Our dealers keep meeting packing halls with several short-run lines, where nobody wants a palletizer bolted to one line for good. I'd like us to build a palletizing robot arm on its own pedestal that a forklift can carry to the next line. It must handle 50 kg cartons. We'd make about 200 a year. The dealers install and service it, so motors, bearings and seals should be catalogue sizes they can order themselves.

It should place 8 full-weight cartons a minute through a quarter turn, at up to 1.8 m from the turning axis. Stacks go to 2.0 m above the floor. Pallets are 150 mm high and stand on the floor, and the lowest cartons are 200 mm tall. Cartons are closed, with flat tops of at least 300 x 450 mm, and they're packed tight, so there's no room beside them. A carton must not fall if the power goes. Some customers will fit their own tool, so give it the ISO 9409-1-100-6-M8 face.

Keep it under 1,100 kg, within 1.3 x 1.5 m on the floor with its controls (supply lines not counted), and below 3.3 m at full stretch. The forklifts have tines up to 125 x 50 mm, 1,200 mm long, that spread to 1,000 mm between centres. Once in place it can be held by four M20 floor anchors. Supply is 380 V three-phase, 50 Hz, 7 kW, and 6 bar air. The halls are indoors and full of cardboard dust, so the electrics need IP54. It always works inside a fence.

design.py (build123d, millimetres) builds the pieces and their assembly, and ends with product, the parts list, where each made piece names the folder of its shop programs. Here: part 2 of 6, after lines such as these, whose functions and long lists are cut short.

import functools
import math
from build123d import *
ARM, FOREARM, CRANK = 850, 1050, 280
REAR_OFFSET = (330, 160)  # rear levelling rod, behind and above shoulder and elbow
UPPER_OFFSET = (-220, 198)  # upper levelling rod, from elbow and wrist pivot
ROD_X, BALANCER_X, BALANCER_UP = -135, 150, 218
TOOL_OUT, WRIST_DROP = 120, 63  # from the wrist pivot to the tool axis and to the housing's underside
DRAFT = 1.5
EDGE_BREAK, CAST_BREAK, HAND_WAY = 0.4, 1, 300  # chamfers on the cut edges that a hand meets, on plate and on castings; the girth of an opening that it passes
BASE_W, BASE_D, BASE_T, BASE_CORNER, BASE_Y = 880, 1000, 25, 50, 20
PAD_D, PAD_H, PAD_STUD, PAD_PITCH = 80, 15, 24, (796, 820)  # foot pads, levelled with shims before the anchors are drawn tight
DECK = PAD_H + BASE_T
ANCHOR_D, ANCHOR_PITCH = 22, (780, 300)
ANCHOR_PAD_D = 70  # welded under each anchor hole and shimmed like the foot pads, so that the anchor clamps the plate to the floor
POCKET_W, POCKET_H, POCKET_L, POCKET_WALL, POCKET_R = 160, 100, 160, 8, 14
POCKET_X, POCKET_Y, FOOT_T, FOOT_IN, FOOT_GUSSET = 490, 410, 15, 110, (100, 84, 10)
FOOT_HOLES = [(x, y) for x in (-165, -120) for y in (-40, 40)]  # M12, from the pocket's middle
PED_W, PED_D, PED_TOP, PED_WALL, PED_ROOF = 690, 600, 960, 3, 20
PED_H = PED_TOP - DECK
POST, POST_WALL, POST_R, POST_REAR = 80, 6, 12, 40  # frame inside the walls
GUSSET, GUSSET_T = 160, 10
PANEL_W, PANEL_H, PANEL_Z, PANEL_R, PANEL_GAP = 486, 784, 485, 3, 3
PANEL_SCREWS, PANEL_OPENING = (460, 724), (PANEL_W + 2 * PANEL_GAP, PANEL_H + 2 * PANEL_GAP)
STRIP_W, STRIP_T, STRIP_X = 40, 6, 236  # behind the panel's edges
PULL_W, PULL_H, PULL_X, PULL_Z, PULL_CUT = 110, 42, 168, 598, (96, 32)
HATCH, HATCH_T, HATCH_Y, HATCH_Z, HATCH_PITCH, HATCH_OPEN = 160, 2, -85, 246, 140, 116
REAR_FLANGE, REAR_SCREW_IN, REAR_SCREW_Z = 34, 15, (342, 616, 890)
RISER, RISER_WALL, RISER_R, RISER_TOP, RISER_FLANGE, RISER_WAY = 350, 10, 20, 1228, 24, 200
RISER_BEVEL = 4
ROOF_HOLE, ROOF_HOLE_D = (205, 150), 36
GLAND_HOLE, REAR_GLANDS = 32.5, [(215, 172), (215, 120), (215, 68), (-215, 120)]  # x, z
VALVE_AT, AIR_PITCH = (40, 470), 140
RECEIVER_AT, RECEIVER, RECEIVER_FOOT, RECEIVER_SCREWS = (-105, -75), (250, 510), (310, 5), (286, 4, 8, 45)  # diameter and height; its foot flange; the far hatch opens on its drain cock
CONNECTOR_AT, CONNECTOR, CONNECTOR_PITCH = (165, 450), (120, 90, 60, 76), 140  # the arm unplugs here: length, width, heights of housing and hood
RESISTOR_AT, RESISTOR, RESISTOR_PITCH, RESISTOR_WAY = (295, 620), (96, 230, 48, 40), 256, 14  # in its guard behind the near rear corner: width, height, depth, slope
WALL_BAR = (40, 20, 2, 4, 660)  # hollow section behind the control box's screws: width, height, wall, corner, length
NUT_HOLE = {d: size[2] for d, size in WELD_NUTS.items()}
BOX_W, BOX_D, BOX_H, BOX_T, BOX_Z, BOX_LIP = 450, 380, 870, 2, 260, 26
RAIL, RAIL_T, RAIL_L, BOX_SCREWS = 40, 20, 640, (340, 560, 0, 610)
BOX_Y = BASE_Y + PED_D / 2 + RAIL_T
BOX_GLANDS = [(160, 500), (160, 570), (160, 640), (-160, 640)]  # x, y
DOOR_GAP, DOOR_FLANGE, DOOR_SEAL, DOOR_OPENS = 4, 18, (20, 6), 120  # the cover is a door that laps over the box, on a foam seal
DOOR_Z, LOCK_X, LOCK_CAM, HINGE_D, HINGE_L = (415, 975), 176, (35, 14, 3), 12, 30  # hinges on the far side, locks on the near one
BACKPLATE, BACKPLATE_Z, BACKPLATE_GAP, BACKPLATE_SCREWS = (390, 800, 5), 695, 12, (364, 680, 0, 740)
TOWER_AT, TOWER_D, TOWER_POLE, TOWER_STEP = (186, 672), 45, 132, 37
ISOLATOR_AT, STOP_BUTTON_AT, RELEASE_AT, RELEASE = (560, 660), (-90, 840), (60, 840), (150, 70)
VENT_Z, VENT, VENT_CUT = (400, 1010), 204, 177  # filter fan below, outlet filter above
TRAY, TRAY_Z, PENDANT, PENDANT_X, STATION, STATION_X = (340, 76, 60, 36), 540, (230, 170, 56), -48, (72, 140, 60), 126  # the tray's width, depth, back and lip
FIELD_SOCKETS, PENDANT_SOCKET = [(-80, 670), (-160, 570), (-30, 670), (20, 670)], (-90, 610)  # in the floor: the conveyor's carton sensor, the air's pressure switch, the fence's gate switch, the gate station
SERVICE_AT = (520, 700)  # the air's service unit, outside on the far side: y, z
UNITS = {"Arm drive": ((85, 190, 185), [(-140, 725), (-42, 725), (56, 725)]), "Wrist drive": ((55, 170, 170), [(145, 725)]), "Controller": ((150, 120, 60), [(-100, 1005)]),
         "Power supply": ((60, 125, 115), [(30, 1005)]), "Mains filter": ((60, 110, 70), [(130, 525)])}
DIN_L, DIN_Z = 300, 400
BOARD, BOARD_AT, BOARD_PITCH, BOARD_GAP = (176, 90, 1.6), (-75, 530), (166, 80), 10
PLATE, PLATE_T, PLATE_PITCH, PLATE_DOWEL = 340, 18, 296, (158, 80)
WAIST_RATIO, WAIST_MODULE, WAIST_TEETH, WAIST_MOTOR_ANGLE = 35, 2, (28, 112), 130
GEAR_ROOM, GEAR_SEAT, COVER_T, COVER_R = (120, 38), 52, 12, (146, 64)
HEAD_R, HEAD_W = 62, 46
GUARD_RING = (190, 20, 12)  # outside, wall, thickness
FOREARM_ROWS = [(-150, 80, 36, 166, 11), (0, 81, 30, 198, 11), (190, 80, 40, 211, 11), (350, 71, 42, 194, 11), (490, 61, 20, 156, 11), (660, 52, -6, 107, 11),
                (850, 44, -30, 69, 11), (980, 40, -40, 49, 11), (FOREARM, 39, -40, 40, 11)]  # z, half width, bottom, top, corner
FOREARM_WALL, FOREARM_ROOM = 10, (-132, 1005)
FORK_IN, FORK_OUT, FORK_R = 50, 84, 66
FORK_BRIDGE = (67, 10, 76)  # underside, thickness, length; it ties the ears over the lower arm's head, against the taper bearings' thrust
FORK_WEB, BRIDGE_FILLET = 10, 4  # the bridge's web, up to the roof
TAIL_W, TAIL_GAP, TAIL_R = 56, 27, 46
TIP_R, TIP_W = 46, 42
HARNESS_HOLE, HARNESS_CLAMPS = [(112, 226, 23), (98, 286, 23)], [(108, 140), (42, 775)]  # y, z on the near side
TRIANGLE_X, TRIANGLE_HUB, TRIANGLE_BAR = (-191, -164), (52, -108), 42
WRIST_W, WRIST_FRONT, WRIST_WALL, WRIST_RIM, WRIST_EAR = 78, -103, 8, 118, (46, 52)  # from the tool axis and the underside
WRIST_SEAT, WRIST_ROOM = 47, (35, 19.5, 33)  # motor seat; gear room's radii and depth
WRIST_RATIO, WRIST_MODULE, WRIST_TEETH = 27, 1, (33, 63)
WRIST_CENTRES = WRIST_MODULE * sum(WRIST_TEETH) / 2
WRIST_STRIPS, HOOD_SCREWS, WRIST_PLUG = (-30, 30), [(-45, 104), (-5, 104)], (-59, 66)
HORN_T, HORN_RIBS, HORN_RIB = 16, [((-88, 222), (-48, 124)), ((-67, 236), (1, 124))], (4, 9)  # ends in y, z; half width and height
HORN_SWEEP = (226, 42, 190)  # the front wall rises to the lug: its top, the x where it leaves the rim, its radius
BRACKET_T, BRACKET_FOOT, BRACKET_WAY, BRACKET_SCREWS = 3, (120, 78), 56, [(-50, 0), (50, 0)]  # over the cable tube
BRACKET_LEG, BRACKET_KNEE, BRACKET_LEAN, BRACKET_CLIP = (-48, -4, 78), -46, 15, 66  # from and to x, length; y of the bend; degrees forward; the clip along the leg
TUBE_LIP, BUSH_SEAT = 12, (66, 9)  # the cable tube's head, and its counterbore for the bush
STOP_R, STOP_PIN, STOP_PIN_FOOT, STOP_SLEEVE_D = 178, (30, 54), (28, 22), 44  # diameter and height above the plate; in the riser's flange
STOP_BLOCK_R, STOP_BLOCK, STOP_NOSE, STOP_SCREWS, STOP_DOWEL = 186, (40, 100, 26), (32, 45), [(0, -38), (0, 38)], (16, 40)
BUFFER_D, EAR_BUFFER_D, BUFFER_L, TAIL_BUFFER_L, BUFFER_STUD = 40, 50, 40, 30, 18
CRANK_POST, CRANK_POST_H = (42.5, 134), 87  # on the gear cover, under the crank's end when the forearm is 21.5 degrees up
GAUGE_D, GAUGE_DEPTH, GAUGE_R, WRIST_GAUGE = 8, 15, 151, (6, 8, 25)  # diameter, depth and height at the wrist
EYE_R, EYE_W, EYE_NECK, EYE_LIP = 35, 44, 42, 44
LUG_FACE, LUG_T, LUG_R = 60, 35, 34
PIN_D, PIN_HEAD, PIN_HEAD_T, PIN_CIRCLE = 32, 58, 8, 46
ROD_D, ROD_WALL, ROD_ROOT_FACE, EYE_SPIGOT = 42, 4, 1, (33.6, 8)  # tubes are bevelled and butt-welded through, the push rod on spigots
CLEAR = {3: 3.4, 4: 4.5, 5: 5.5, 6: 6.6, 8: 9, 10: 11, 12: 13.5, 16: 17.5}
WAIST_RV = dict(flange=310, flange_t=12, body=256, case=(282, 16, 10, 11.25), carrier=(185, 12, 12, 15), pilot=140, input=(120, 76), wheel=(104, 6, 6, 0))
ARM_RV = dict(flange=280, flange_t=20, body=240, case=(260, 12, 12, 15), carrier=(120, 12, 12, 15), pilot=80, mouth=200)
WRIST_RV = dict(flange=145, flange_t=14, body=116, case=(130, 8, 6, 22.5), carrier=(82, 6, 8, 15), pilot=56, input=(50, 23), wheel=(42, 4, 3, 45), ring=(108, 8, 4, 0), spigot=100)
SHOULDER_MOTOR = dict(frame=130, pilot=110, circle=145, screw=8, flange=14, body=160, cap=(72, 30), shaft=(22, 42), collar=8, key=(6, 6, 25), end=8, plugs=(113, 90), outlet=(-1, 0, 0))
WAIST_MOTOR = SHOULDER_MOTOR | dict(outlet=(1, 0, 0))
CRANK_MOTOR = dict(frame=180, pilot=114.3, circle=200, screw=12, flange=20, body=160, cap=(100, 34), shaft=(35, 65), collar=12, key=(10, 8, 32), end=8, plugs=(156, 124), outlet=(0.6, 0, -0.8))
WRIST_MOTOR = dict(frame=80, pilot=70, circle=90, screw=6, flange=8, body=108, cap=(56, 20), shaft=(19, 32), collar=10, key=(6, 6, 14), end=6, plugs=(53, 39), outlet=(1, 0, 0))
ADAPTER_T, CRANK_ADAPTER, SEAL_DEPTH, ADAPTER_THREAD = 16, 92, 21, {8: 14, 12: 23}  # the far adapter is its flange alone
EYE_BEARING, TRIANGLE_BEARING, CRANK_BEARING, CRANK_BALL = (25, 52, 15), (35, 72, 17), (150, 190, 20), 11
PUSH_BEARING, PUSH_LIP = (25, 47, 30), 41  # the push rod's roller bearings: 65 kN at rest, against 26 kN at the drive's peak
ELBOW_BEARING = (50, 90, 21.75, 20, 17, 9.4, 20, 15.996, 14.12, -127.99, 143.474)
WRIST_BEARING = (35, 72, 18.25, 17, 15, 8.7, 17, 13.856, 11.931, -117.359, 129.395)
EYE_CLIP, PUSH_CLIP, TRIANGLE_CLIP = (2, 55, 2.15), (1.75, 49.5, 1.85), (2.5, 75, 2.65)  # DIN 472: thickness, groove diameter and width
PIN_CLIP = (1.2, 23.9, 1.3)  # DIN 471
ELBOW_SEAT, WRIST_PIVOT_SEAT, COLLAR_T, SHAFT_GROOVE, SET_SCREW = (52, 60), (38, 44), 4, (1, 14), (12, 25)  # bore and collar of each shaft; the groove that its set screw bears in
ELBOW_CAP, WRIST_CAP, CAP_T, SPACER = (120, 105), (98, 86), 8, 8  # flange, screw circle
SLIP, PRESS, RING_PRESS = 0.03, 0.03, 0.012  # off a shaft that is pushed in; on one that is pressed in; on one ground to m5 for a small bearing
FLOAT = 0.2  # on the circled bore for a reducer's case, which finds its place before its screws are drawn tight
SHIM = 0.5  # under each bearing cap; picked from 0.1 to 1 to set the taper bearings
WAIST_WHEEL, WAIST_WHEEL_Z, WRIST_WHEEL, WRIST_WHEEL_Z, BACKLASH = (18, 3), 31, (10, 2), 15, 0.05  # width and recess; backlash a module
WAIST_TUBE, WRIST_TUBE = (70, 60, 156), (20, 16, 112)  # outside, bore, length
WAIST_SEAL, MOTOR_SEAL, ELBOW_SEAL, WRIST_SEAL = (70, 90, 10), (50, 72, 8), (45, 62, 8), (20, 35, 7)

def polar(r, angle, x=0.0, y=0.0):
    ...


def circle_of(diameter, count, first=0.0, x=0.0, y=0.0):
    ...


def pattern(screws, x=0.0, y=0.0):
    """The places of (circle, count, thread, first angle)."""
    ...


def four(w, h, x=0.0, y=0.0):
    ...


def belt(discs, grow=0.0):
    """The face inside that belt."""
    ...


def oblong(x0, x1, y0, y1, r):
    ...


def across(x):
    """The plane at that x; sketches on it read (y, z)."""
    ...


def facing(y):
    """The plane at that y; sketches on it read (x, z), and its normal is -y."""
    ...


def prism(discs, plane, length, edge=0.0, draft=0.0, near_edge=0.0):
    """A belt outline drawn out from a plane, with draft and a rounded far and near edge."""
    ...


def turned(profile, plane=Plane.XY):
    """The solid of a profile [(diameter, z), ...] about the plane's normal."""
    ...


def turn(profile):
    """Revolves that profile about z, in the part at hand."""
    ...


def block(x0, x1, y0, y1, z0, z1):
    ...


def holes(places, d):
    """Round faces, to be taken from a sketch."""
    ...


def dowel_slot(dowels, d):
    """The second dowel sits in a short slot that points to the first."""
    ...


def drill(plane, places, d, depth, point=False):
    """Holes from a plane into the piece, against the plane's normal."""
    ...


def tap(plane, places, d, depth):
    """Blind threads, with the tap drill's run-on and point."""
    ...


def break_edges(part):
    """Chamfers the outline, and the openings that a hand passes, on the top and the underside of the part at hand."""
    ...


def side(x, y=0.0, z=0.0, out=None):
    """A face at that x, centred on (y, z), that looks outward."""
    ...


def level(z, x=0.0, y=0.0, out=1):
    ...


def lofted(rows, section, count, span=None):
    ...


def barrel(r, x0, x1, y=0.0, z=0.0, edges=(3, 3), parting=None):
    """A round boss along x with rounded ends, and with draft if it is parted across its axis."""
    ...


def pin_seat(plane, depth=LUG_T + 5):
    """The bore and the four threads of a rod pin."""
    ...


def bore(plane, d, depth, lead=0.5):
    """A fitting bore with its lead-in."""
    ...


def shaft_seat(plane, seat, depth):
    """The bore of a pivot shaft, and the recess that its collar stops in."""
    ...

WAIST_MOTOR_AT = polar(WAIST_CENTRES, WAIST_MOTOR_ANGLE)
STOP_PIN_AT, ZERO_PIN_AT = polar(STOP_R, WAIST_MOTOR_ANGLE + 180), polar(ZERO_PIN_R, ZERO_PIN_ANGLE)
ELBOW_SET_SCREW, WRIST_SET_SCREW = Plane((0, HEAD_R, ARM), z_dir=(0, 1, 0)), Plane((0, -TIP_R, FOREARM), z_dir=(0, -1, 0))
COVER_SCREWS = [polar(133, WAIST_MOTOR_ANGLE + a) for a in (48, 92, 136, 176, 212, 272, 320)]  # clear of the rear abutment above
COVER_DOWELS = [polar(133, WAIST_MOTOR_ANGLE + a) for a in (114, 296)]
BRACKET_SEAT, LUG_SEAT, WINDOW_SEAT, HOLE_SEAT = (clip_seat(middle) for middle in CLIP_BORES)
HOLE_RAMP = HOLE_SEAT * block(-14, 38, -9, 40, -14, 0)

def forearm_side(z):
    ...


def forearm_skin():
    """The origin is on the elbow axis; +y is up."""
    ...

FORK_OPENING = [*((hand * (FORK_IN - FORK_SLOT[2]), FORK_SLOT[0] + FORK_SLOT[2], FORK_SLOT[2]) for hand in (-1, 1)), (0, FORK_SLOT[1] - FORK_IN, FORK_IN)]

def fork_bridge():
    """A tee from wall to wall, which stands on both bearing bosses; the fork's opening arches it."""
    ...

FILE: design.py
@functools.cache
def forearm_room():
    """The hollow, with its openings for the lower arm's head, the push rod's eye and the harness, and a core hole near the tip."""
    wall = FOREARM_WALL
    with BuildPart(mode=Mode.PRIVATE) as p:
        add(lofted(FOREARM_ROWS, lambda w, y0, y1, r: oblong(wall - w, w - wall, y0 + wall + 1, y1 - wall - 1, 8), 20, FOREARM_ROOM))
        add(fork_bridge(), mode=Mode.SUBTRACT)
        fillet([root for root in p.edges(Select.NEW) if root.center().Y > FORK_BRIDGE[0] - wall], BRIDGE_FILLET)
        add(barrel(FORK_R - 4, FORK_IN - 10, 100, edges=(0, 0)), mode=Mode.SUBTRACT)
        add(barrel(FORK_R - 4, -100, 10 - FORK_IN, edges=(0, 0)), mode=Mode.SUBTRACT)
        add(prism(FORK_OPENING, facing(-100), -100 - FORK_BRIDGE[0], 8))
        add(prism([(-80, -CRANK - 70, 8), (-80, -110, 8), (112, -110, 20), (112, -165, 20), (62, -CRANK + 28, 28), (34, -CRANK - 70, 8)][::-1], across(-TAIL_GAP), 2 * TAIL_GAP))
        add([prism(HARNESS_HOLE, across(30), 90), prism(oblong(-10, 34, -10, 10, 4), HOLE_SEAT, 40)])  # with room for the clip on its ramp
        add(HOLE_RAMP, mode=Mode.SUBTRACT)
        add(prism([(0, 850, 17), (0, 900, 17)], facing(0), 100))
    return p.part


@functools.cache
def make_forearm():
    with BuildPart() as p:
        add(forearm_skin())
        chamfer([rim for rim in p.edges().filter_by(GeomType.CIRCLE) if rim.is_closed and round(abs(rim.arc_center.X)) in (FORK_OUT, LUG_FACE)], CAST_BREAK)
        add(forearm_room(), mode=Mode.SUBTRACT)
        for hand in (1, -1):
            bore(side(hand * FORK_OUT), ELBOW_BEARING[1], FORK_OUT, 1)
            tap(side(hand * FORK_OUT), circle_of(ELBOW_CAP[1], 6), 6, 14)
        pin_seat(side(LUG_FACE, 0, -CRANK), 2 * LUG_FACE)
        shaft_seat(side(TIP_W, 0, FOREARM), WRIST_PIVOT_SEAT, 2 * TIP_W)
        drill(WRIST_SET_SCREW, [(0, 0)], SET_SCREW[0], TIP_R)
        drill(HOLE_SEAT, [(0, 0)], 6, 14)
        for y, z in HARNESS_CLAMPS:
            drill(side(forearm_side(z) + 4), [(y + dy, z) for dy in CLAMP_SCREWS], 5, 18)
    return p.part


TRIANGLE_CORNERS = [(0, 0), REAR_OFFSET, UPPER_OFFSET]
TRIANGLE_WINDOW = [(4, 76, 14), (196, 134, 8), (-122, 156, 8)]


@functools.cache
def triangle_raw():
    """The origin is on the elbow axis; it is parted on its outer face."""
    x0, x1 = TRIANGLE_X
    with BuildPart(mode=Mode.PRIVATE) as p:
        add(prism([(*c, TRIANGLE_BAR / 2 + 3) for c in TRIANGLE_CORNERS], across(x0), x1 - x0, 4, DRAFT))
        add(prism(TRIANGLE_WINDOW, across(x0), x1 - x0, 0, -DRAFT), mode=Mode.SUBTRACT)
        add(barrel(TRIANGLE_HUB[0], ROD_X - LUG_FACE, TRIANGLE_HUB[1], edges=(0, 4), parting=x0))
        for y, z in TRIANGLE_CORNERS[1:]:
            add(barrel(LUG_R, ROD_X - LUG_FACE, ROD_X - LUG_FACE + LUG_T, y, z, (0, 3), x0))
    return p.part


@functools.cache
def make_triangle():
    _, outside, width = TRIANGLE_BEARING
    face = side(ROD_X - LUG_FACE)
    with BuildPart() as p:
        add(triangle_raw())
        chamfer(p.edges().group_by(Axis.X)[0], CAST_BREAK)
        bore(face, outside, LUG_FACE + width)
        drill(face, [(0, 0)], outside - 10, 100)
        drill(face.offset(width + TRIANGLE_CLIP[2] - LUG_FACE), [(0, 0)], *TRIANGLE_CLIP[1:])
        for y, z in TRIANGLE_CORNERS[1:]:
            pin_seat(side(ROD_X - LUG_FACE, y, z))
    return p.part


WRIST_LUG = (TOOL_OUT + UPPER_OFFSET[0], WRIST_DROP + UPPER_OFFSET[1])
WRIST_PARTING = ROD_X + LUG_FACE
WRIST_PAD = oblong(-44, 44, -WRIST_CENTRES - 43, 16, 6)  # the motor's seat
BRACKET_HOLES = [(x, z) for x in WRIST_STRIPS for z in (52, 82)]  # for a customer's bracket


@functools.cache
def wrist_skin():
    """The origin is on the tool axis, under the housing, whose underside still has its stock; it is parted on the face of the rod's lug."""
    ear, front = (TOOL_OUT, WRIST_DROP, WRIST_EAR[1] + 4), WRIST_FRONT - 2
    body = [(front + 10, 5.5, 10), (66, 9.5, 14), ear, (30, WRIST_RIM - 10, 14), (front + 12, WRIST_RIM - 8, 12)]
    horn = [(front + 12, 14, 12), (10, 14, 12), (10, WRIST_RIM - 10, 12), (*WRIST_LUG, LUG_R), (front - 102, 172, -100)]
    with BuildPart(mode=Mode.PRIVATE) as p:
        add(prism(body, across(WRIST_PARTING), WRIST_W - WRIST_PARTING, 6, 1))
        add(prism(horn, across(WRIST_PARTING), -HORN_T, 5, DRAFT))
        add([prism([(*end, HORN_RIB[0]) for end in ends], across(WRIST_PARTING), HORN_RIB[1], 2, 5) for ends in HORN_RIBS])
        with BuildPart():
            top, foot, radius = HORN_SWEEP
            add(prism(oblong(front + 0.5, front + 11, WRIST_RIM - 20, top, 4), across(WRIST_PARTING), foot - WRIST_PARTING, 0, 1))
            with BuildSketch(facing(front - 1)):
                with BuildLine():
                    RadiusArc((WRIST_PARTING, top), (foot, WRIST_RIM - 6), -radius)
                    Polyline((foot, WRIST_RIM - 6), (foot, top), (WRIST_PARTING, top))
                make_face()
            extrude(amount=14, dir=(0, 1, 0), mode=Mode.SUBTRACT)
        add(barrel(LUG_R - 1, WRIST_PARTING - LUG_T, WRIST_PARTING - 2, *WRIST_LUG, (3, 0), WRIST_PARTING))
        add(barrel(ear[2] - 2, -WRIST_W, WRIST_PARTING + 1, *ear[:2], (0, 0)))
        add(turned([(0, -1.5), (176, -1.5), (176, 8), (152, 52), (0, 52)]))  # the reducer's seat swells the walls
        for x in WRIST_STRIPS:
            add(prism([(x, 50, 8), (x, 84, 8)], facing(WRIST_FRONT + 6), 9, 1, 10))
    return p.part


@functools.cache
def wrist_room():
    inner = WRIST_W - WRIST_WALL - 1
    with BuildPart(mode=Mode.PRIVATE) as p:
        add(prism(oblong(2 - inner, inner, WRIST_FRONT + WRIST_WALL + 1, 58, 12), level(200), WRIST_SEAT - 200 - 3, 4))
        add(prism(oblong(-WRIST_EAR[0], WRIST_EAR[0], 40, 220, 6), level(200), -200 + WRIST_SEAT - 3, 4))
        add(prism(oblong(-WRIST_EAR[0], WRIST_EAR[0], 76, 220, 6), level(200), -230))
        add(prism(WRIST_PAD, level(WRIST_SEAT), -10), mode=Mode.SUBTRACT)
    return p.part


@functools.cache
def make_wrist_housing():
    under, seat, motor = level(0, out=-1), level(WRIST_SEAT), (0, -WRIST_CENTRES)
    with BuildPart() as p:
        add(wrist_skin())
        add(wrist_room(), mode=Mode.SUBTRACT)
        split(bisect_by=Plane.XY)
        bore(under, WRIST_RV["spigot"], 5)
        add(prism([(0, 0, WRIST_ROOM[0]), (*motor, WRIST_ROOM[1])], level(0), WRIST_ROOM[2]), mode=Mode.SUBTRACT)
        tap(under, pattern(WRIST_RV["case"]), 6, 14)
        bore(level(WRIST_SEAT, *motor), WRIST_MOTOR["pilot"], 4)
        drill(seat, [motor], 2 * WRIST_ROOM[1], WRIST_SEAT - WRIST_ROOM[2])
        bore(seat, WRIST_TUBE[0] + 1, WRIST_SEAT)
        tap(seat, circle_of(WRIST_MOTOR["circle"], 4, 45, *motor), 6, 14)
        for hand in (1, -1):
            bore(side(hand * WRIST_W, TOOL_OUT, WRIST_DROP), WRIST_BEARING[1], WRIST_W)
            tap(side(hand * WRIST_W, TOOL_OUT, WRIST_DROP), circle_of(WRIST_CAP[1], 6), 6, 14)
        pin_seat(side(WRIST_PARTING, *WRIST_LUG, out=1))
        drill(side(WRIST_W), HOOD_SCREWS, 5, WRIST_WALL + 3)
        drill(side(WRIST_W), [WRIST_PLUG], 16, WRIST_WALL + 3)
        drill(facing(WRIST_FRONT - 3), BRACKET_HOLES, 6, 16)
        drill(side(WRIST_PARTING - HORN_T), [(0, WRIST_GAUGE[2])], *WRIST_GAUGE[:2], True)
    return p.part


# ================================================================ base and pedestal; flat pieces lie on z = 0
PED_FRONT, PED_REAR = BASE_Y - PED_D / 2, BASE_Y + PED_D / 2
POST_X = PED_W / 2 - PED_WALL - POST / 2
POST_Y = (PED_FRONT + PED_WALL + POST / 2, PED_REAR - POST_REAR - POST / 2)
RISER_L = RISER_TOP - RISER_FLANGE - PED_TOP
PLATE_DOWELS = [PLATE_DOWEL, (-PLATE_DOWEL[0], -PLATE_DOWEL[1])]
BASE_THREADS = [(s * (POCKET_X + x), t * POCKET_Y + y) for s in (1, -1) for t in (1, -1) for x, y in FOOT_HOLES]
HATCH_HOLES, REAR_HOLES = four(HATCH_PITCH, HATCH_PITCH, HATCH_Y, HATCH_Z), [(PED_REAR - REAR_SCREW_IN - 5, z) for z in REAR_SCREW_Z]
RECEIVER_THREADS = pattern(RECEIVER_SCREWS, RECEIVER_AT[0], RECEIVER_AT[1] - BASE_Y)


@functools.cache
def make_base_plate():
    with BuildPart() as p:
        with BuildSketch() as flat:
            Rectangle(BASE_W, BASE_D)
            chamfer(flat.vertices(), BASE_CORNER)
            add(holes(four(*ANCHOR_PITCH), ANCHOR_D) + holes(four(*PAD_PITCH), PAD_STUD) + holes(BASE_THREADS, 12) + holes(RECEIVER_THREADS, 8), mode=Mode.SUBTRACT)
        extrude(amount=BASE_T)
        break_edges(p)
    return p.part


@functools.cache
def make_anchor_pad():
    """A drift through the anchor hole centres it for welding."""
    with BuildPart() as p:
        with BuildSketch():
            Circle(ANCHOR_PAD_D / 2)
            Circle(ANCHOR_D / 2, mode=Mode.SUBTRACT)
        extrude(amount=PAD_H)
    return p.part


@functools.cache
def make_pocket_foot():
    with BuildPart() as p:
        with BuildSketch():
            add(belt(oblong(-POCKET_W / 2 - FOOT_IN, POCKET_W / 2, -POCKET_L / 2, POCKET_L / 2, 5)))
            add(holes(FOOT_HOLES, CLEAR[12]), mode=Mode.SUBTRACT)
        extrude(amount=FOOT_T)
    return p.part


def box_tube(w, h, wall, r, length):
    with BuildPart() as p:
        with BuildSketch():
            RectangleRounded(w, h, r)
            RectangleRounded(w - 2 * wall, h - 2 * wall, r - wall, mode=Mode.SUBTRACT)
        extrude(amount=length)
    return p.part


def round_tube(d, wall, length):
    with BuildPart() as p:
        with BuildSketch():
            Circle(d / 2)
            Circle(d / 2 - wall, mode=Mode.SUBTRACT)
        extrude(amount=length)
    return p.part


def web(w, h, t, nose=12):
    """A triangular gusset in the corner at the origin."""
    with BuildPart() as p:
        with BuildSketch():
            Polygon((0, 0), (w, 0), (w, nose), (nose, h), (0, h), align=None)
        extrude(amount=t)
    return p.part


@functools.cache
def make_pocket_tube():
    with BuildPart() as p:
        add(box_tube(POCKET_W, POCKET_H, POCKET_WALL, POCKET_R, POCKET_L))
        break_edges(p)
    return p.part


@functools.cache
def make_pocket_gusset():
    return web(*FOOT_GUSSET)


@functools.cache
def make_post():
    return box_tube(POST, POST, POST_WALL, POST_R, PED_H - PED_ROOF)


@functools.cache
def make_post_gusset():
    return web(GUSSET, GUSSET, GUSSET_T, 20)


@functools.cache
def make_roof_plate():
    with BuildPart() as p:
        with BuildSketch():
            with Locations((0, BASE_Y + PED_WALL / 2)):
                Rectangle(PED_W - 2 * PED_WALL, PED_D - PED_WALL)
            add(holes([(0, 0)], RISER_WAY) + holes([ROOF_HOLE], ROOF_HOLE_D), mode=Mode.SUBTRACT)
        extrude(amount=PED_ROOF)
    return p.part


@functools.cache
def make_front_wall():
    """Sketched in (x, z) of the product."""
    with BuildPart() as p:
        with BuildSketch():
            with Locations((0, DECK + PED_H / 2)):
                Rectangle(PED_W, PED_H)
            with Locations((0, PANEL_Z)):
                RectangleRounded(*PANEL_OPENING, PANEL_R + PANEL_GAP, mode=Mode.SUBTRACT)
        extrude(amount=PED_WALL)
        break_edges(p)
    return p.part


@functools.cache
def make_panel_strip():
    with BuildPart() as p:
        with BuildSketch():
            Rectangle(STRIP_W, PANEL_H + 40)
            add(holes([(PANEL_SCREWS[0] / 2 - STRIP_X, s * PANEL_SCREWS[1] / 2) for s in (-1, 1)], 6), mode=Mode.SUBTRACT)
        extrude(amount=STRIP_T)
    return p.part


@functools.cache
def make_front_panel():
    with BuildPart() as p:
        with BuildSketch():
            RectangleRounded(PANEL_W, PANEL_H, PANEL_R)
            add(holes(four(*PANEL_SCREWS), 7), mode=Mode.SUBTRACT)
            with Locations((-PULL_X, PULL_Z - PANEL_Z), (PULL_X, PULL_Z - PANEL_Z)):
                RectangleRounded(*PULL_CUT, 2, mode=Mode.SUBTRACT)
        extrude(amount=PED_WALL)
        break_edges(p)
    return p.part


@functools.cache
def make_side_wall():
    """Sketched in (y, z) of the product."""
    with BuildPart() as p:
        with BuildSketch():
            with Locations((BASE_Y + PED_WALL / 2, DECK + PED_H / 2)):
                Rectangle(PED_D - PED_WALL, PED_H)
            with Locations((HATCH_Y, HATCH_Z)):
                RectangleRounded(HATCH_OPEN, HATCH_OPEN, 10, mode=Mode.SUBTRACT)
            add(holes(HATCH_HOLES, NUT_HOLE[5]) + holes(REAR_HOLES, 7), mode=Mode.SUBTRACT)
        extrude(amount=PED_WALL)
        break_edges(p)
    return p.part


@functools.cache
def make_hatch():
    with BuildPart() as p:
        with BuildSketch():
            RectangleRounded(HATCH, HATCH, 4)
            add(holes(four(HATCH_PITCH, HATCH_PITCH), 6), mode=Mode.SUBTRACT)
        extrude(amount=HATCH_T)
    return p.part


def folded(path, t, plane, length):
    """Sheet of thickness t, bent with an inside radius of t along a middle line, drawn out from a plane."""
    with BuildPart(mode=Mode.PRIVATE) as p:
        with BuildSketch(plane):
            with BuildLine() as middle:
                FilletPolyline(*path, radius=1.5 * t)
            line = middle.wire()
            sides = [line.offset_2d(t / 2, side=s, closed=False) for s in (Side.LEFT, Side.RIGHT)]
            ends = [Edge.make_line(*(min((w @ 0, w @ 1), key=lambda q: (q - line @ k).length) for w in sides)) for k in (0, 1)]
            add(Face(Wire([*sides[0].edges(), *sides[1].edges(), *ends])))
        extrude(amount=length)
    return p.part


AIR_SCREWS, SERVICE_SCREWS = ([(u, z + s * AIR_PITCH / 2) for s in (-1, 1)] for u, z in (VALVE_AT, SERVICE_AT))
CONNECTOR_SCREWS = [(CONNECTOR_AT[0] + s * CONNECTOR_PITCH / 2, CONNECTOR_AT[1]) for s in (-1, 1)]
RESISTOR_SCREWS = [(RESISTOR_AT[0], RESISTOR_AT[1] + s * RESISTOR_PITCH / 2) for s in (-1, 1)]


@functools.cache
def make_rear_wall():
    """A shallow channel, as it stands in the product."""
    x, y = PED_W / 2 - 1.5 * PED_WALL, PED_REAR - PED_WALL / 2
    with BuildPart() as p:
        add(folded([(-x, PED_REAR - REAR_FLANGE), (-x, y), (x, y), (x, PED_REAR - REAR_FLANGE)], PED_WALL, level(DECK), PED_H - PED_ROOF - 1))
        drill(facing(PED_REAR - PED_WALL), REAR_GLANDS, GLAND_HOLE, PED_WALL)
        drill(facing(PED_REAR - PED_WALL), AIR_SCREWS + CONNECTOR_SCREWS + RESISTOR_SCREWS, NUT_HOLE[5], PED_WALL)
        drill(facing(PED_REAR - PED_WALL), [RESISTOR_AT], RESISTOR_WAY, PED_WALL)
        drill(across(PED_W / 2), REAR_HOLES, NUT_HOLE[6], PED_W)
    return p.part


@functools.cache
def make_wall_bar():
    return box_tube(*WALL_BAR)


@functools.cache
def make_box_rail():
    with BuildPart() as p:
        with BuildSketch():
            Rectangle(RAIL, RAIL_L)
            add(holes([(0, s * BOX_SCREWS[1] / 2) for s in (-1, 1)], 10), mode=Mode.SUBTRACT)
        extrude(amount=RAIL_T)
    return p.part


@functools.cache
def make_riser():
    return box_tube(RISER, RISER, RISER_WALL, RISER_R, RISER_L)


@functools.cache
def make_riser_flange():
    with BuildPart() as p:
        with BuildSketch():
            RectangleRounded(RISER, RISER, RISER_R)
            add(holes([(0, 0)], RISER_WAY) + holes(four(PLATE_PITCH, PLATE_PITCH), 16) + holes(PLATE_DOWELS, 10) + holes([STOP_PIN_AT], STOP_PIN_FOOT[0] + 0.4), mode=Mode.SUBTRACT)
        extrude(amount=RISER_FLANGE)
        chamfer(p.faces().sort_by(Axis.Z)[0].outer_wire().edges(), RISER_BEVEL)
        chamfer(p.faces().sort_by(Axis.Z)[-1].outer_wire().edges(), EDGE_BREAK)
    return p.part


# ================================================================ control box; shell and cover stand as in the product, flat pieces lie on z = 0
BOX_REAR, BOX_TOP = BOX_Y + BOX_D, BOX_Z + BOX_H
TOWER_SCREWS = circle_of(48, 3, 180, *TOWER_AT)
ISOLATOR_SCREWS = [(ISOLATOR_AT[0] + s * 24, ISOLATOR_AT[1] + s * 24) for s in (-1, 1)]
RELEASE_SCREWS = four(RELEASE[0] - 12, RELEASE[1] - 12, *RELEASE_AT)
DOOR_Y, DOOR_LOCKS = BOX_REAR + DOOR_GAP + BOX_T, [(LOCK_X, z) for z in DOOR_Z]
HINGE_AT = (-BOX_W / 2 - 2 * BOX_T - HINGE_D / 2, DOOR_Y - DOOR_FLANGE)
BOX_END = oblong(BOX_T - BOX_W / 2, BOX_W / 2 - BOX_T, BOX_Y + BOX_T, BOX_REAR - BOX_T, 3)
UNIT_SCREWS = [(x, z + s * (size[1] / 2 + 8)) for size, places in UNITS.values() for x, z in places for s in (-1, 1)]
DIN_SCREWS = [(s * (DIN_L / 2 - 10), DIN_Z) for s in (-1, 1)]


@functools.cache
def make_box_shell():
    x, y0, y1 = (BOX_W - BOX_T) / 2, BOX_Y + BOX_T / 2, BOX_REAR - BOX_T / 2
    lip = BOX_W / 2 - BOX_LIP
    with BuildPart() as p:
        add(folded([(-lip, y1), (-x, y1), (-x, y0), (x, y0), (x, y1), (lip, y1)], BOX_T, level(BOX_Z), BOX_H))
        drill(facing(BOX_Y), four(*BOX_SCREWS), CLEAR[10], BOX_T)
        drill(across(BOX_W / 2), [ISOLATOR_AT], 50, BOX_T)
        drill(across(BOX_W / 2), ISOLATOR_SCREWS, NUT_HOLE[4], BOX_T)
        drill(across(BOX_T - BOX_W / 2), SERVICE_SCREWS, CLEAR[5], BOX_T)
    return p.part


def box_end(cuts):
    with BuildPart() as p:
        with BuildSketch():
            add(belt(BOX_END))
            add(cuts, mode=Mode.SUBTRACT)
        extrude(amount=BOX_T)
    return p.part


@functools.cache
def make_box_floor():
    return box_end(holes(BOX_GLANDS, GLAND_HOLE) + holes(FIELD_SOCKETS, 16.4) + holes([PENDANT_SOCKET], 25.4))


@functools.cache
def make_box_roof():
    return box_end(holes([TOWER_AT], 14) + holes(TOWER_SCREWS, NUT_HOLE[4]))


@functools.cache
def make_box_sill():
    """Carries the lips on across the top and the bottom, for the door's seal."""
    with BuildPart() as p:
        with BuildSketch():
            Rectangle(BOX_W - 2 * BOX_LIP, BOX_LIP)
        extrude(amount=BOX_T)
    return p.part


def door_cuts():
    """In (x, z) of the product."""
    vents = [belt(oblong(-VENT_CUT / 2, VENT_CUT / 2, z - VENT_CUT / 2, z + VENT_CUT / 2, 2)) for z in VENT_Z]
    release = Pos(*RELEASE_AT) * belt(oblong(14 - RELEASE[0] / 2, RELEASE[0] / 2 - 14, 14 - RELEASE[1] / 2, RELEASE[1] / 2 - 14, 2))
    return [*vents, release, *holes([STOP_BUTTON_AT, *DOOR_LOCKS], 22.4), *holes(RELEASE_SCREWS, NUT_HOLE[4])]


@functools.cache
def make_box_cover():
    """A tray with four flanges."""
    x, y, edge, rim = BOX_W / 2 + 1.5 * BOX_T, DOOR_Y - BOX_T / 2, DOOR_Y - DOOR_FLANGE, 1.5 * BOX_T
    with BuildPart() as p:
        add(folded([(-x, edge), (-x, y), (x, y), (x, edge)], BOX_T, level(BOX_Z), BOX_H))
        add(folded([(edge, BOX_Z - rim), (y, BOX_Z - rim), (y, BOX_TOP + rim), (edge, BOX_TOP + rim)], BOX_T, across(-BOX_W / 2), BOX_W))
        with BuildSketch(facing(DOOR_Y)):
            add(door_cuts())
        extrude(amount=BOX_T, dir=(0, -1, 0), mode=Mode.SUBTRACT)
        chamfer(p.edges().group_by(Axis.Y)[0], EDGE_BREAK)
    return p.part


@functools.cache
def make_pendant_tray():
    """Its back lies on y = 0 and its floor on z = 0."""
    (w, depth, back, lip), half = TRAY, BOX_T / 2
    with BuildPart() as p:
        add(folded([(half, back), (half, half), (depth - half, half), (depth - half, lip)], BOX_T, across(-w / 2), w))
        chamfer(p.faces().filter_by(Axis.Z).sort_by(Axis.Z)[-2:].edges(), EDGE_BREAK)
    return p.part


@functools.cache
def make_backplate():
    """Sketched in (x, z) of the product."""
    with BuildPart() as p:
        with BuildSketch():
            with Locations((0, BACKPLATE_Z)):
                RectangleRounded(*BACKPLATE[:2], 4)
            add(holes(four(*BACKPLATE_SCREWS), CLEAR[8]) + holes(UNIT_SCREWS + DIN_SCREWS, 5) + holes(four(*BOARD_PITCH, *BOARD_AT), 3), mode=Mode.SUBTRACT)
            add(holes(four(*BOX_SCREWS), 30), mode=Mode.SUBTRACT)  # a socket reaches the nuts that the box hangs by
        extrude(amount=BACKPLATE[2])
    return p.part


@functools.cache
def make_interface_board():
    with BuildPart() as p:
        with BuildSketch():
            Rectangle(*BOARD[:2])
            add(holes(four(*BOARD_PITCH), 3.2), mode=Mode.SUBTRACT)
        extrude(amount=BOARD[2])
    return p.part

# ================================================================ waist
@functools.cache
def make_waist_plate():
    top = level(PLATE_T)
    with BuildPart() as p:
        with BuildSketch():
            RectangleRounded(PLATE, PLATE, 12)
            add(holes(four(PLATE_PITCH, PLATE_PITCH), CLEAR[16]) + holes(PLATE_DOWELS[:1] + pattern(WAIST_RV["case"]), 10) + holes([ZERO_PIN_AT], GAUGE_D) + [belt(dowel_slot(PLATE_DOWELS, 10))], mode=Mode.SUBTRACT)
        extrude(amount=PLATE_T)
        chamfer(p.faces().sort_by(Axis.Z)[-1].outer_wire().edges(), EDGE_BREAK)
        bore(top, WAIST_RV["body"] + FLOAT, PLATE_T, 1)
        bore(level(PLATE_T, *STOP_PIN_AT), STOP_PIN[0], PLATE_T)
    return p.part


@functools.cache
def make_stop_block():
    """z = 0 lies under the turret; the nose hangs from a foot with a dowel between two sunk screws."""
    (w, length, t), (nose, height) = STOP_BLOCK, STOP_NOSE
    with BuildPart() as p:
        with BuildSketch():
            Rectangle(w, length)
        extrude(amount=t)
        with BuildSketch():
            Rectangle(w, nose)
        extrude(amount=height)
        drill(level(t), STOP_SCREWS, CLEAR[12], t)
        drill(level(t), STOP_SCREWS, 20, t / 2)
        drill(level(0, out=-1), [(0, 0)], STOP_DOWEL[0], STOP_DOWEL[1] / 2 + 1, True)
    return p.part


def stop_pin_profile():
    """z = 0 is the top of the waist plate; the shoulder stands on the riser's flange."""
    (d, top), (foot, length) = STOP_PIN, STOP_PIN_FOOT
    end, grip = -PLATE_T - length, d + 2 * PRESS
    return [(0, end), (foot - 2, end), (foot, end + 1), (foot, -PLATE_T), (d - 0.6, -PLATE_T), (grip, 1 - PLATE_T), (grip, top - 1), (d - 2, top), (0, top)]


@functools.cache
def make_stop_pin():
    with BuildPart() as p:
        turn(stop_pin_profile())
        tap(level(STOP_PIN[1]), [(0, 0)], 10, 15)
    return p.part


@functools.cache
def make_crank_post():
    with BuildPart() as p:
        with BuildSketch():
            Circle(BUFFER_D / 2)
        extrude(amount=CRANK_POST_H)
        tap(level(CRANK_POST_H), [(0, 0)], 8, BUFFER_STUD + 2)
    return p.part


def teeth(module, count):
    """Involute teeth of 20 degrees, one of them on +x."""
    pitch, base = module * count / 2, module * count / 2 * math.cos(math.radians(20))
    root, top = pitch - 1.25 * module, pitch + module
    involute = lambda r: math.tan(math.acos(base / r)) - math.acos(base / r)
    half = lambda r: math.degrees((math.pi / 2 - BACKLASH) / count + involute(pitch) - involute(max(r, base)))
    radii, edges = [root, (root + top) / 2, top], []
    for k in range(count):
        a, b = 360 * k / count, 360 * (k + 1) / count
        rise, fall = [polar(r, a - half(r)) for r in radii], [polar(r, a + half(r)) for r in radii[::-1]]
        edges += [Edge.make_three_point_arc(*rise), Edge.make_line(rise[-1], fall[0]), Edge.make_three_point_arc(*fall), Edge.make_line(fall[-1], polar(root, b - half(root)))]
    return Face(Wire(edges))


def wheel_profile(module, count, size, rv, seal):
    """A recess below for the reducer's input shaft, a seat above for the lip seal."""
    (width, recess), d, pilot = size, module * (count + 2), rv["input"][0]
    return [(pilot + 1, 0), (d, 0), (d, width), (seal[1] + 1, width), (seal[1], width - 0.5), (seal[1], recess), (pilot, recess), (pilot, 0.5)]


def wheel(module, count, size, rv, seal):
    with BuildPart() as p:
        turn(wheel_profile(module, count, size, rv, seal))
        extrude(teeth(module, count), amount=size[0], dir=(0, 0, 1), mode=Mode.INTERSECT)
        drill(level(size[0]), pattern(rv["wheel"]), CLEAR[rv["wheel"][2]], size[0])
        if rv["wheel"][2] > 3:
            drill(level(size[0]), pattern(rv["wheel"]), 11, 6.5)
    return p.part


def pinion_profile(module, count, motor):
    """In the motor's coordinates: it seats on the shaft's collar."""
    (d, length), top, outside = motor["shaft"], -motor["collar"], module * (count + 2)
    end = -length - 0.5
    return [(d, end), (outside, end), (outside, top), (d + 1, top), (d, top - 0.5)]


def pinion(module, count, motor):
    d, length = motor["shaft"]
    with BuildPart() as p:
        turn(pinion_profile(module, count, motor))
        extrude(teeth(module, count), amount=length + 1, dir=(0, 0, -1), mode=Mode.INTERSECT)
        add(block(0, d / 2 + 2.8, -3, 3, -length - 1, 0), mode=Mode.SUBTRACT)  # keyway, DIN 6885
    return p.part


@functools.cache
def make_waist_wheel():
    return wheel(WAIST_MODULE, WAIST_TEETH[1], WAIST_WHEEL, WAIST_RV, WAIST_SEAL)


@functools.cache
def make_waist_pinion():
    return pinion(WAIST_MODULE, WAIST_TEETH[0], WAIST_MOTOR)


@functools.cache
def make_wrist_wheel():
    return wheel(WRIST_MODULE, WRIST_TEETH[1], WRIST_WHEEL, WRIST_RV, WRIST_SEAL)


@functools.cache
def make_wrist_pinion():
    return pinion(WRIST_MODULE, WRIST_TEETH[0], WRIST_MOTOR)


WAIST_MOTOR_SCREWS = circle_of(WAIST_MOTOR["circle"], 4, 45, *WAIST_MOTOR_AT)
GEAR_COVER = [(0, 0, COVER_R[0]), (*CRANK_POST, BUFFER_D / 2 + 5), *((*c, 14) for c in WAIST_MOTOR_SCREWS[:3])]
COVER_NIPPLE = polar(90, WAIST_MOTOR_ANGLE - 110)


@functools.cache
def make_gear_cover():
    with BuildPart() as p:
        with BuildSketch():
            add(belt(GEAR_COVER))
            add(holes(COVER_SCREWS, CLEAR[8]) + holes(COVER_DOWELS[:1] + WAIST_MOTOR_SCREWS, 8) + holes([COVER_NIPPLE, *BRACKET_SCREWS], 6) + [belt(dowel_slot(COVER_DOWELS, 8))], mode=Mode.SUBTRACT)
        extrude(amount=COVER_T)
        bore(level(COVER_T, *WAIST_MOTOR_AT), WAIST_MOTOR["pilot"], COVER_T)
        bore(level(COVER_T), WAIST_TUBE[0] + 2, COVER_T)
    return p.part


def tube_profile(size, seat, seat_l, lip, nose):
    """A cable tube that is pressed in from above; z = 0 is the face that it hangs from. Its nose leads through the lip seal as ISO 6194 asks."""
    d, inside, length = size
    grip = seat + 2 * PRESS
    floor = lip - BUSH_SEAT[1] if lip else 0
    head = [(grip, 0), (seat + 4, 0), (seat + 4, lip), (BUSH_SEAT[0] + 2, lip), (BUSH_SEAT[0], lip - 1), (BUSH_SEAT[0], floor)] if lip else [(grip, 0)]
    return [(inside, -length), (d - nose, -length), (d, 1.5 * nose - length), (d, -seat_l - 1), (grip, -seat_l), *head, (inside + 1.6, floor), (inside, floor - 0.8)]


CABLE_TUBE, GUIDE_TUBE = tube_profile(WAIST_TUBE, WAIST_TUBE[0] + 2, COVER_T, TUBE_LIP, 4), tube_profile(WRIST_TUBE, WRIST_TUBE[0] + 1, WRIST_SEAT - WRIST_ROOM[2], 0, 2.4)


def revolved(profile):
    with BuildPart() as p:
        turn(profile)
    return p.part


@functools.cache
def make_cable_tube():
    return revolved(CABLE_TUBE)


BUSH_T, BUSH_CIRCLE, BUSH_WAYS = 10, 40, (11, 6, 6, 11, 6, 11, 6, 8, 10, 5)  # the cables' diameters, in order round it
BUSH_HOLES = circle_of(BUSH_CIRCLE, len(BUSH_WAYS))


@functools.cache
def make_harness_bush():
    """Lies on the shoulder in the cable tube's head, and is squeezed onto the cables by the bracket; each is pushed in through a slit."""
    with BuildPart() as p:
        with BuildSketch():
            Circle(BUSH_SEAT[0] / 2 + 0.3)
            for k, (at, d) in enumerate(zip(BUSH_HOLES, BUSH_WAYS)):
                with Locations(at):
                    Circle(d / 2, mode=Mode.SUBTRACT)
                    Rectangle(15, 0.6 * d, 360 * k / len(BUSH_WAYS), (Align.MIN, Align.CENTER), Mode.SUBTRACT)
        extrude(amount=BUSH_T)
    return p.part


BRACKET_OUTLINE = oblong(-BRACKET_FOOT[0] / 2, BRACKET_FOOT[0] / 2, -BRACKET_FOOT[1] / 2, BRACKET_FOOT[1] / 2, 8)


@functools.cache
def make_harness_bracket():
    """Its foot keeps the bush in the cable tube, and its leg carries the turret's harness clip."""
    (x0, x1, length), half = BRACKET_LEG, BRACKET_T / 2
    with BuildPart() as p:
        with BuildSketch():
            add(belt(BRACKET_OUTLINE))
            add(holes([(0, 0)], BRACKET_WAY) + holes(BRACKET_SCREWS, CLEAR[6]), mode=Mode.SUBTRACT)
        extrude(amount=BRACKET_T)
        add(folded([(-BRACKET_FOOT[1] / 2, half), (BRACKET_KNEE, half), polar(length, 90 + BRACKET_LEAN, BRACKET_KNEE, half)], BRACKET_T, across(x0), x1 - x0))
        drill(BRACKET_SEAT, [(0, 0)], CLEAR[6], BRACKET_T)
    return p.part


@functools.cache
def make_guide_tube():
    return revolved(GUIDE_TUBE)


# ================================================================ shoulder
def adapter_profile(length, motor):
    """z = 0 lies on the reducer's case; the spigot carries an O-ring of 3."""
    mouth, pilot, seal = ARM_RV["mouth"] - SLIP, motor["pilot"], MOTOR_SEAL[1]
    boss, room = ([(232, ADAPTER_T), (232, length)], [(60, length - 36), (120, length - 36), (120, -8)]) if length > ADAPTER_T else ([], [(60, -8)])
    return [(mouth - 2, -8), (mouth, -7), (mouth, -6), (mouth - 4.8, -6), (mouth - 4.8, -2), (mouth, -2), (mouth, 0), (ARM_RV["flange"], 0), (ARM_RV["flange"], ADAPTER_T), *boss,
            (pilot + 1, length), (pilot, length - 0.5), (pilot, length - 5), (seal + 2, length - 5), (seal, length - 6), (seal, length - SEAL_DEPTH), (60, length - SEAL_DEPTH), *room]


ADAPTER_BOSS = oblong(-91, 91, -91, 91, 34)


def adapter(length, motor):
    with BuildPart() as p:
        turn(adapter_profile(length, motor))
        if length > ADAPTER_T:
            with BuildSketch(Plane.XY.offset(ADAPTER_T)):
                Circle(ARM_RV["flange"] / 2)
                add(belt(ADAPTER_BOSS), mode=Mode.SUBTRACT)
            extrude(amount=length, mode=Mode.SUBTRACT)
        drill(level(ADAPTER_T), pattern(ARM_RV["case"]), CLEAR[12], ADAPTER_T)
        tap(level(length), circle_of(motor["circle"], 4, 45), motor["screw"], ADAPTER_THREAD[motor["screw"]])
    return p.part


@functools.cache
def make_crank_adapter():
    return adapter(CRANK_ADAPTER, CRANK_MOTOR)


@functools.cache
def make_shoulder_adapter():
    return adapter(ADAPTER_T, SHOULDER_MOTOR)


@functools.cache
def make_guard_ring():
    """Keeps the harness off the edge of the far cheek's boss."""
    return round_tube(*GUARD_RING)


# ================================================================ rods, pins and pivots
REAR_ROD_L, UPPER_ROD_L = ARM - 2 * EYE_NECK, FOREARM - 2 * EYE_NECK
EYE = [(0, 0, EYE_R), (EYE_NECK - 3, 1 - EYE_W / 2, 3), (EYE_NECK - 3, EYE_W / 2 - 1, 3)]
PUSH_EYE = [*EYE[:2], *((EYE_NECK + EYE_SPIGOT[1] - 3, hand * (EYE_SPIGOT[0] / 2 - 1), 3) for hand in (-1, 1)), EYE[2]]  # its outline runs on round the spigot


def rod_eye(outline, outside, lip, clip):
    """The bearings lie between the lip on +z and a circlip; the flat on +x is welded to the rod."""
    width = EYE_BEARING[2]
    with BuildPart(mode=Mode.PRIVATE) as p:
        with BuildSketch():
            add(belt(outline))
            split(bisect_by=Plane.YZ.offset(EYE_NECK), keep=Keep.BOTTOM)
        extrude(amount=EYE_W / 2, both=True)
        open_side = level(-EYE_W / 2, out=-1)
        bore(open_side, outside, EYE_W / 2 + width)
        drill(open_side, [(0, 0)], lip, EYE_W)
        drill(level(-width), [(0, 0)], *clip[1:])
    return p.part


@functools.cache
def make_rod_eye():
    return rod_eye(EYE, EYE_BEARING[1], EYE_LIP, EYE_CLIP)


@functools.cache
def make_push_rod_eye():
    """Its spigot centres the tube and backs the weld's root."""
    d, length = EYE_SPIGOT
    with BuildPart() as p:
        add(rod_eye(PUSH_EYE, PUSH_BEARING[1], PUSH_LIP, PUSH_CLIP))
        add(turned([(0, 0), (d, 0), (d, length - 1), (d - 2, length), (0, length)], across(EYE_NECK)))
    return p.part


def rod_profile(length):
    inside, bevel = ROD_D - 2 * ROD_WALL, ROD_WALL - ROD_ROOT_FACE
    return [(inside, 0), (ROD_D - 2 * bevel, 0), (ROD_D, bevel), (ROD_D, length - bevel), (ROD_D - 2 * bevel, length), (inside, length)]


@functools.cache
def make_link_tube():
    """Push rod and rear levelling rod are as long as the lower arm."""
    return revolved(rod_profile(REAR_ROD_L))


@functools.cache
def make_upper_tube():
    return revolved(rod_profile(UPPER_ROD_L))


def pin_profile(end):
    d, width, shank, top = EYE_BEARING[0], EYE_BEARING[2], PIN_D - SLIP, LUG_FACE + PIN_HEAD_T
    return [(0, end), (d - 2, end), (d, end + 1), (d, width), (shank - 1, width), (shank, width + 0.5), (shank, LUG_FACE), (PIN_HEAD, LUG_FACE), (PIN_HEAD, top - 1), (PIN_HEAD - 2, top), (0, top)]


ROD_PIN_END, TAIL_PIN_END, BALANCER_PIN_END, END_THREAD = 0.5 - EYE_BEARING[2], -44, -20, 22
PIN_GROOVE = (-EYE_BEARING[2] - PIN_CLIP[2], -EYE_BEARING[2])


def pin(end, clipped=False):
    with BuildPart() as p:
        turn(pin_profile(end))
        drill(level(LUG_FACE + PIN_HEAD_T), circle_of(PIN_CIRCLE, 4, 45), CLEAR[6], PIN_HEAD_T)
        if clipped:
            add(turned([(d, z) for d, z in zip((PIN_CLIP[1], PIN_D, PIN_D, PIN_CLIP[1]), sorted(2 * PIN_GROOVE))]), mode=Mode.SUBTRACT)
        else:
            tap(level(end, out=-1), [(0, 0)], 10, END_THREAD)
    return p.part


@functools.cache
def make_balancer_pin():
    """It slides into its bearings; no driver reaches its inner end, so a circlip stands for the cap."""
    return pin(BALANCER_PIN_END, True)


@functools.cache
def make_rod_pin():
    return pin(ROD_PIN_END)


@functools.cache
def make_tail_pin():
    return pin(TAIL_PIN_END)


def end_cap_profile(boss, flange, lift):
    """Clamps the inner rings; z = 0 is its outer face, with a countersink for M10 (ISO 10642)."""
    return [(22.4, 0), (flange - 1, 0), (flange, 0.5), (flange, 5), (boss, 5), (boss, 5 + lift), (CLEAR[10], 5 + lift), (CLEAR[10], 5.7)]


PIN_CAP, TRIANGLE_CAP = end_cap_profile(33, 45, 3), end_cap_profile(45, 69, 3)
SLEEVE_L = LUG_FACE - EYE_BEARING[2]
TAIL_SLEEVE = [(22.4, 0), (PIN_D - SLIP, 0), (PIN_D - SLIP, SLEEVE_L - 0.5), (PIN_D - 1, SLEEVE_L), (25 + 0.6, SLEEVE_L), (25 + SLIP, SLEEVE_L - 0.3), (25 + SLIP, 14), (CLEAR[10], 14), (CLEAR[10], 5.7)]


@functools.cache
def make_pin_cap():
    return revolved(PIN_CAP)


@functools.cache
def make_triangle_cap():
    return revolved(TRIANGLE_CAP)


@functools.cache
def make_tail_sleeve():
    return revolved(TAIL_SLEEVE)


def shaft_middle(seat, half, bearing):
    """From the far bearing's seat to the near one's: a sliding fit with a groove for the set screw, and the collar that the near spacer clamps."""
    d, (depth, width), journal = seat[0] - SLIP, SHAFT_GROOVE, bearing[0] + RING_PRESS
    groove = [(d, -width / 2), (seat[0] - 2 * depth, -width / 2), (seat[0] - 2 * depth, width / 2), (d, width / 2)]
    return [(journal, 1 - half), (d, 3 - half), *groove, (d, half - COLLAR_T), (seat[1], half - COLLAR_T), (seat[1], half), (journal, half)]


def elbow_shaft_profile():
    """z is the product's x: the triangle's bearings at the far end, the balancer's at the near end."""
    d, seal, reach = ELBOW_BEARING[0] + RING_PRESS, ELBOW_SEAL[0], HEAD_W + SPACER + ELBOW_BEARING[2]
    (far, _, far_w), (near, _, near_w) = TRIANGLE_BEARING, EYE_BEARING
    start, end = ROD_X - far_w + 0.5, BALANCER_X + near_w - 0.5
    return [(0, start), (far - 2, start), (far, start + 1), (far, ROD_X + far_w), (seal - 3.5, ROD_X + far_w), (seal, ROD_X + far_w + 5), (seal, -reach), (d - 2, -reach), (d, 1 - reach),
            *shaft_middle(ELBOW_SEAT, HEAD_W, ELBOW_BEARING),
            (d, reach - 1), (d - 2, reach), (seal, reach), (seal, 110), (PIN_D, 122), (PIN_D, BALANCER_X - near_w), (near, BALANCER_X - near_w), (near, end - 1), (near - 2, end), (0, end)]


ELBOW_SHAFT = elbow_shaft_profile()
WRIST_REACH = TIP_W + SPACER + WRIST_BEARING[2] - 1
WRIST_JOURNAL = WRIST_BEARING[0] + RING_PRESS
WRIST_SHAFT = [(0, -WRIST_REACH), (WRIST_BEARING[0] - 2, -WRIST_REACH), (WRIST_JOURNAL, 1 - WRIST_REACH), *shaft_middle(WRIST_PIVOT_SEAT, TIP_W, WRIST_BEARING),
               (WRIST_JOURNAL, WRIST_REACH - 1), (WRIST_BEARING[0] - 2, WRIST_REACH), (0, WRIST_REACH)]


@functools.cache
def make_elbow_shaft():
    with BuildPart() as p:
        turn(ELBOW_SHAFT)
        tap(level(ELBOW_SHAFT[0][1], out=-1), [(0, 0)], 10, END_THREAD)
        tap(level(ELBOW_SHAFT[-1][1]), [(0, 0)], 10, END_THREAD)
    return p.part


@functools.cache
def make_wrist_shaft():
    with BuildPart() as p:
        turn(WRIST_SHAFT)
        tap(level(WRIST_REACH), [(0, 0)], 10, END_THREAD)  # for a puller
    return p.part


def spacer_profile(bearing):
    """Spaces the inner ring, and shields the bearing like a labyrinth."""
    d, outside = bearing[0] + 0.2, bearing[1]
    return [(d, 0), (d + 11, 0), (d + 11, 4), (outside - 1, 4), (outside - 1, 6), (d + 8, 6), (d + 8, SPACER), (d, SPACER)]


def bearing_cap_profile(bearing, flange, depth, seal=None):
    """z = 0 lies on the shim; the spigot sets the outer ring."""
    spigot, rim = bearing[1] - SLIP, bearing[1] - 10
    inside = [(seal[1] - 6, CAP_T), (seal[1] - 6, 4), (seal[1], 4), (seal[1], 4 - depth), (rim, 4 - depth)] if seal else [(0, CAP_T), (0, 4 - depth), (rim, 4 - depth)]
    return [(rim, -depth), (spigot - 1, -depth), (spigot, 0.5 - depth), (spigot, 0), (flange, 0), (flange, CAP_T - 1), (flange - 2, CAP_T), *inside]


ELBOW_SPIGOT, WRIST_SPIGOT = FORK_OUT - HEAD_W - SPACER - ELBOW_BEARING[2], WRIST_W - TIP_W - SPACER - WRIST_BEARING[2]
ELBOW_CAP_PROFILE, WRIST_CAP_PROFILE = bearing_cap_profile(ELBOW_BEARING, ELBOW_CAP[0], ELBOW_SPIGOT + SHIM, ELBOW_SEAL), bearing_cap_profile(WRIST_BEARING, WRIST_CAP[0], WRIST_SPIGOT + SHIM)


def bearing_cap(profile, circle):
    with BuildPart() as p:
        turn(profile)
        drill(level(CAP_T), circle_of(circle, 6), CLEAR[6], CAP_T)
    return p.part


def shim(bearing, cap):
    with BuildPart() as p:
        with BuildSketch():
            Circle(cap[0] / 2)
            add(holes([(0, 0)], bearing[1] + 0.6) + holes(circle_of(cap[1], 6), CLEAR[6]), mode=Mode.SUBTRACT)
        extrude(amount=SHIM)
    return p.part


@functools.cache
def make_elbow_shim():
    return shim(ELBOW_BEARING, ELBOW_CAP)


@functools.cache
def make_wrist_shim():
    return shim(WRIST_BEARING, WRIST_CAP)


@functools.cache
def make_elbow_spacer():
    return revolved(spacer_profile(ELBOW_BEARING))


@functools.cache
def make_wrist_spacer():
    return revolved(spacer_profile(WRIST_BEARING))


@functools.cache
def make_elbow_cap():
    return bearing_cap(ELBOW_CAP_PROFILE, ELBOW_CAP[1])


@functools.cache
def make_wrist_cap():
    return bearing_cap(WRIST_CAP_PROFILE, WRIST_CAP[1])


CLAMP = (24, 34, 38, 30, 2)  # width, above and below the screws' middle, reach, thickness
CLAMP_SCREWS, CLAMP_CLIP = (-20, 20), 14
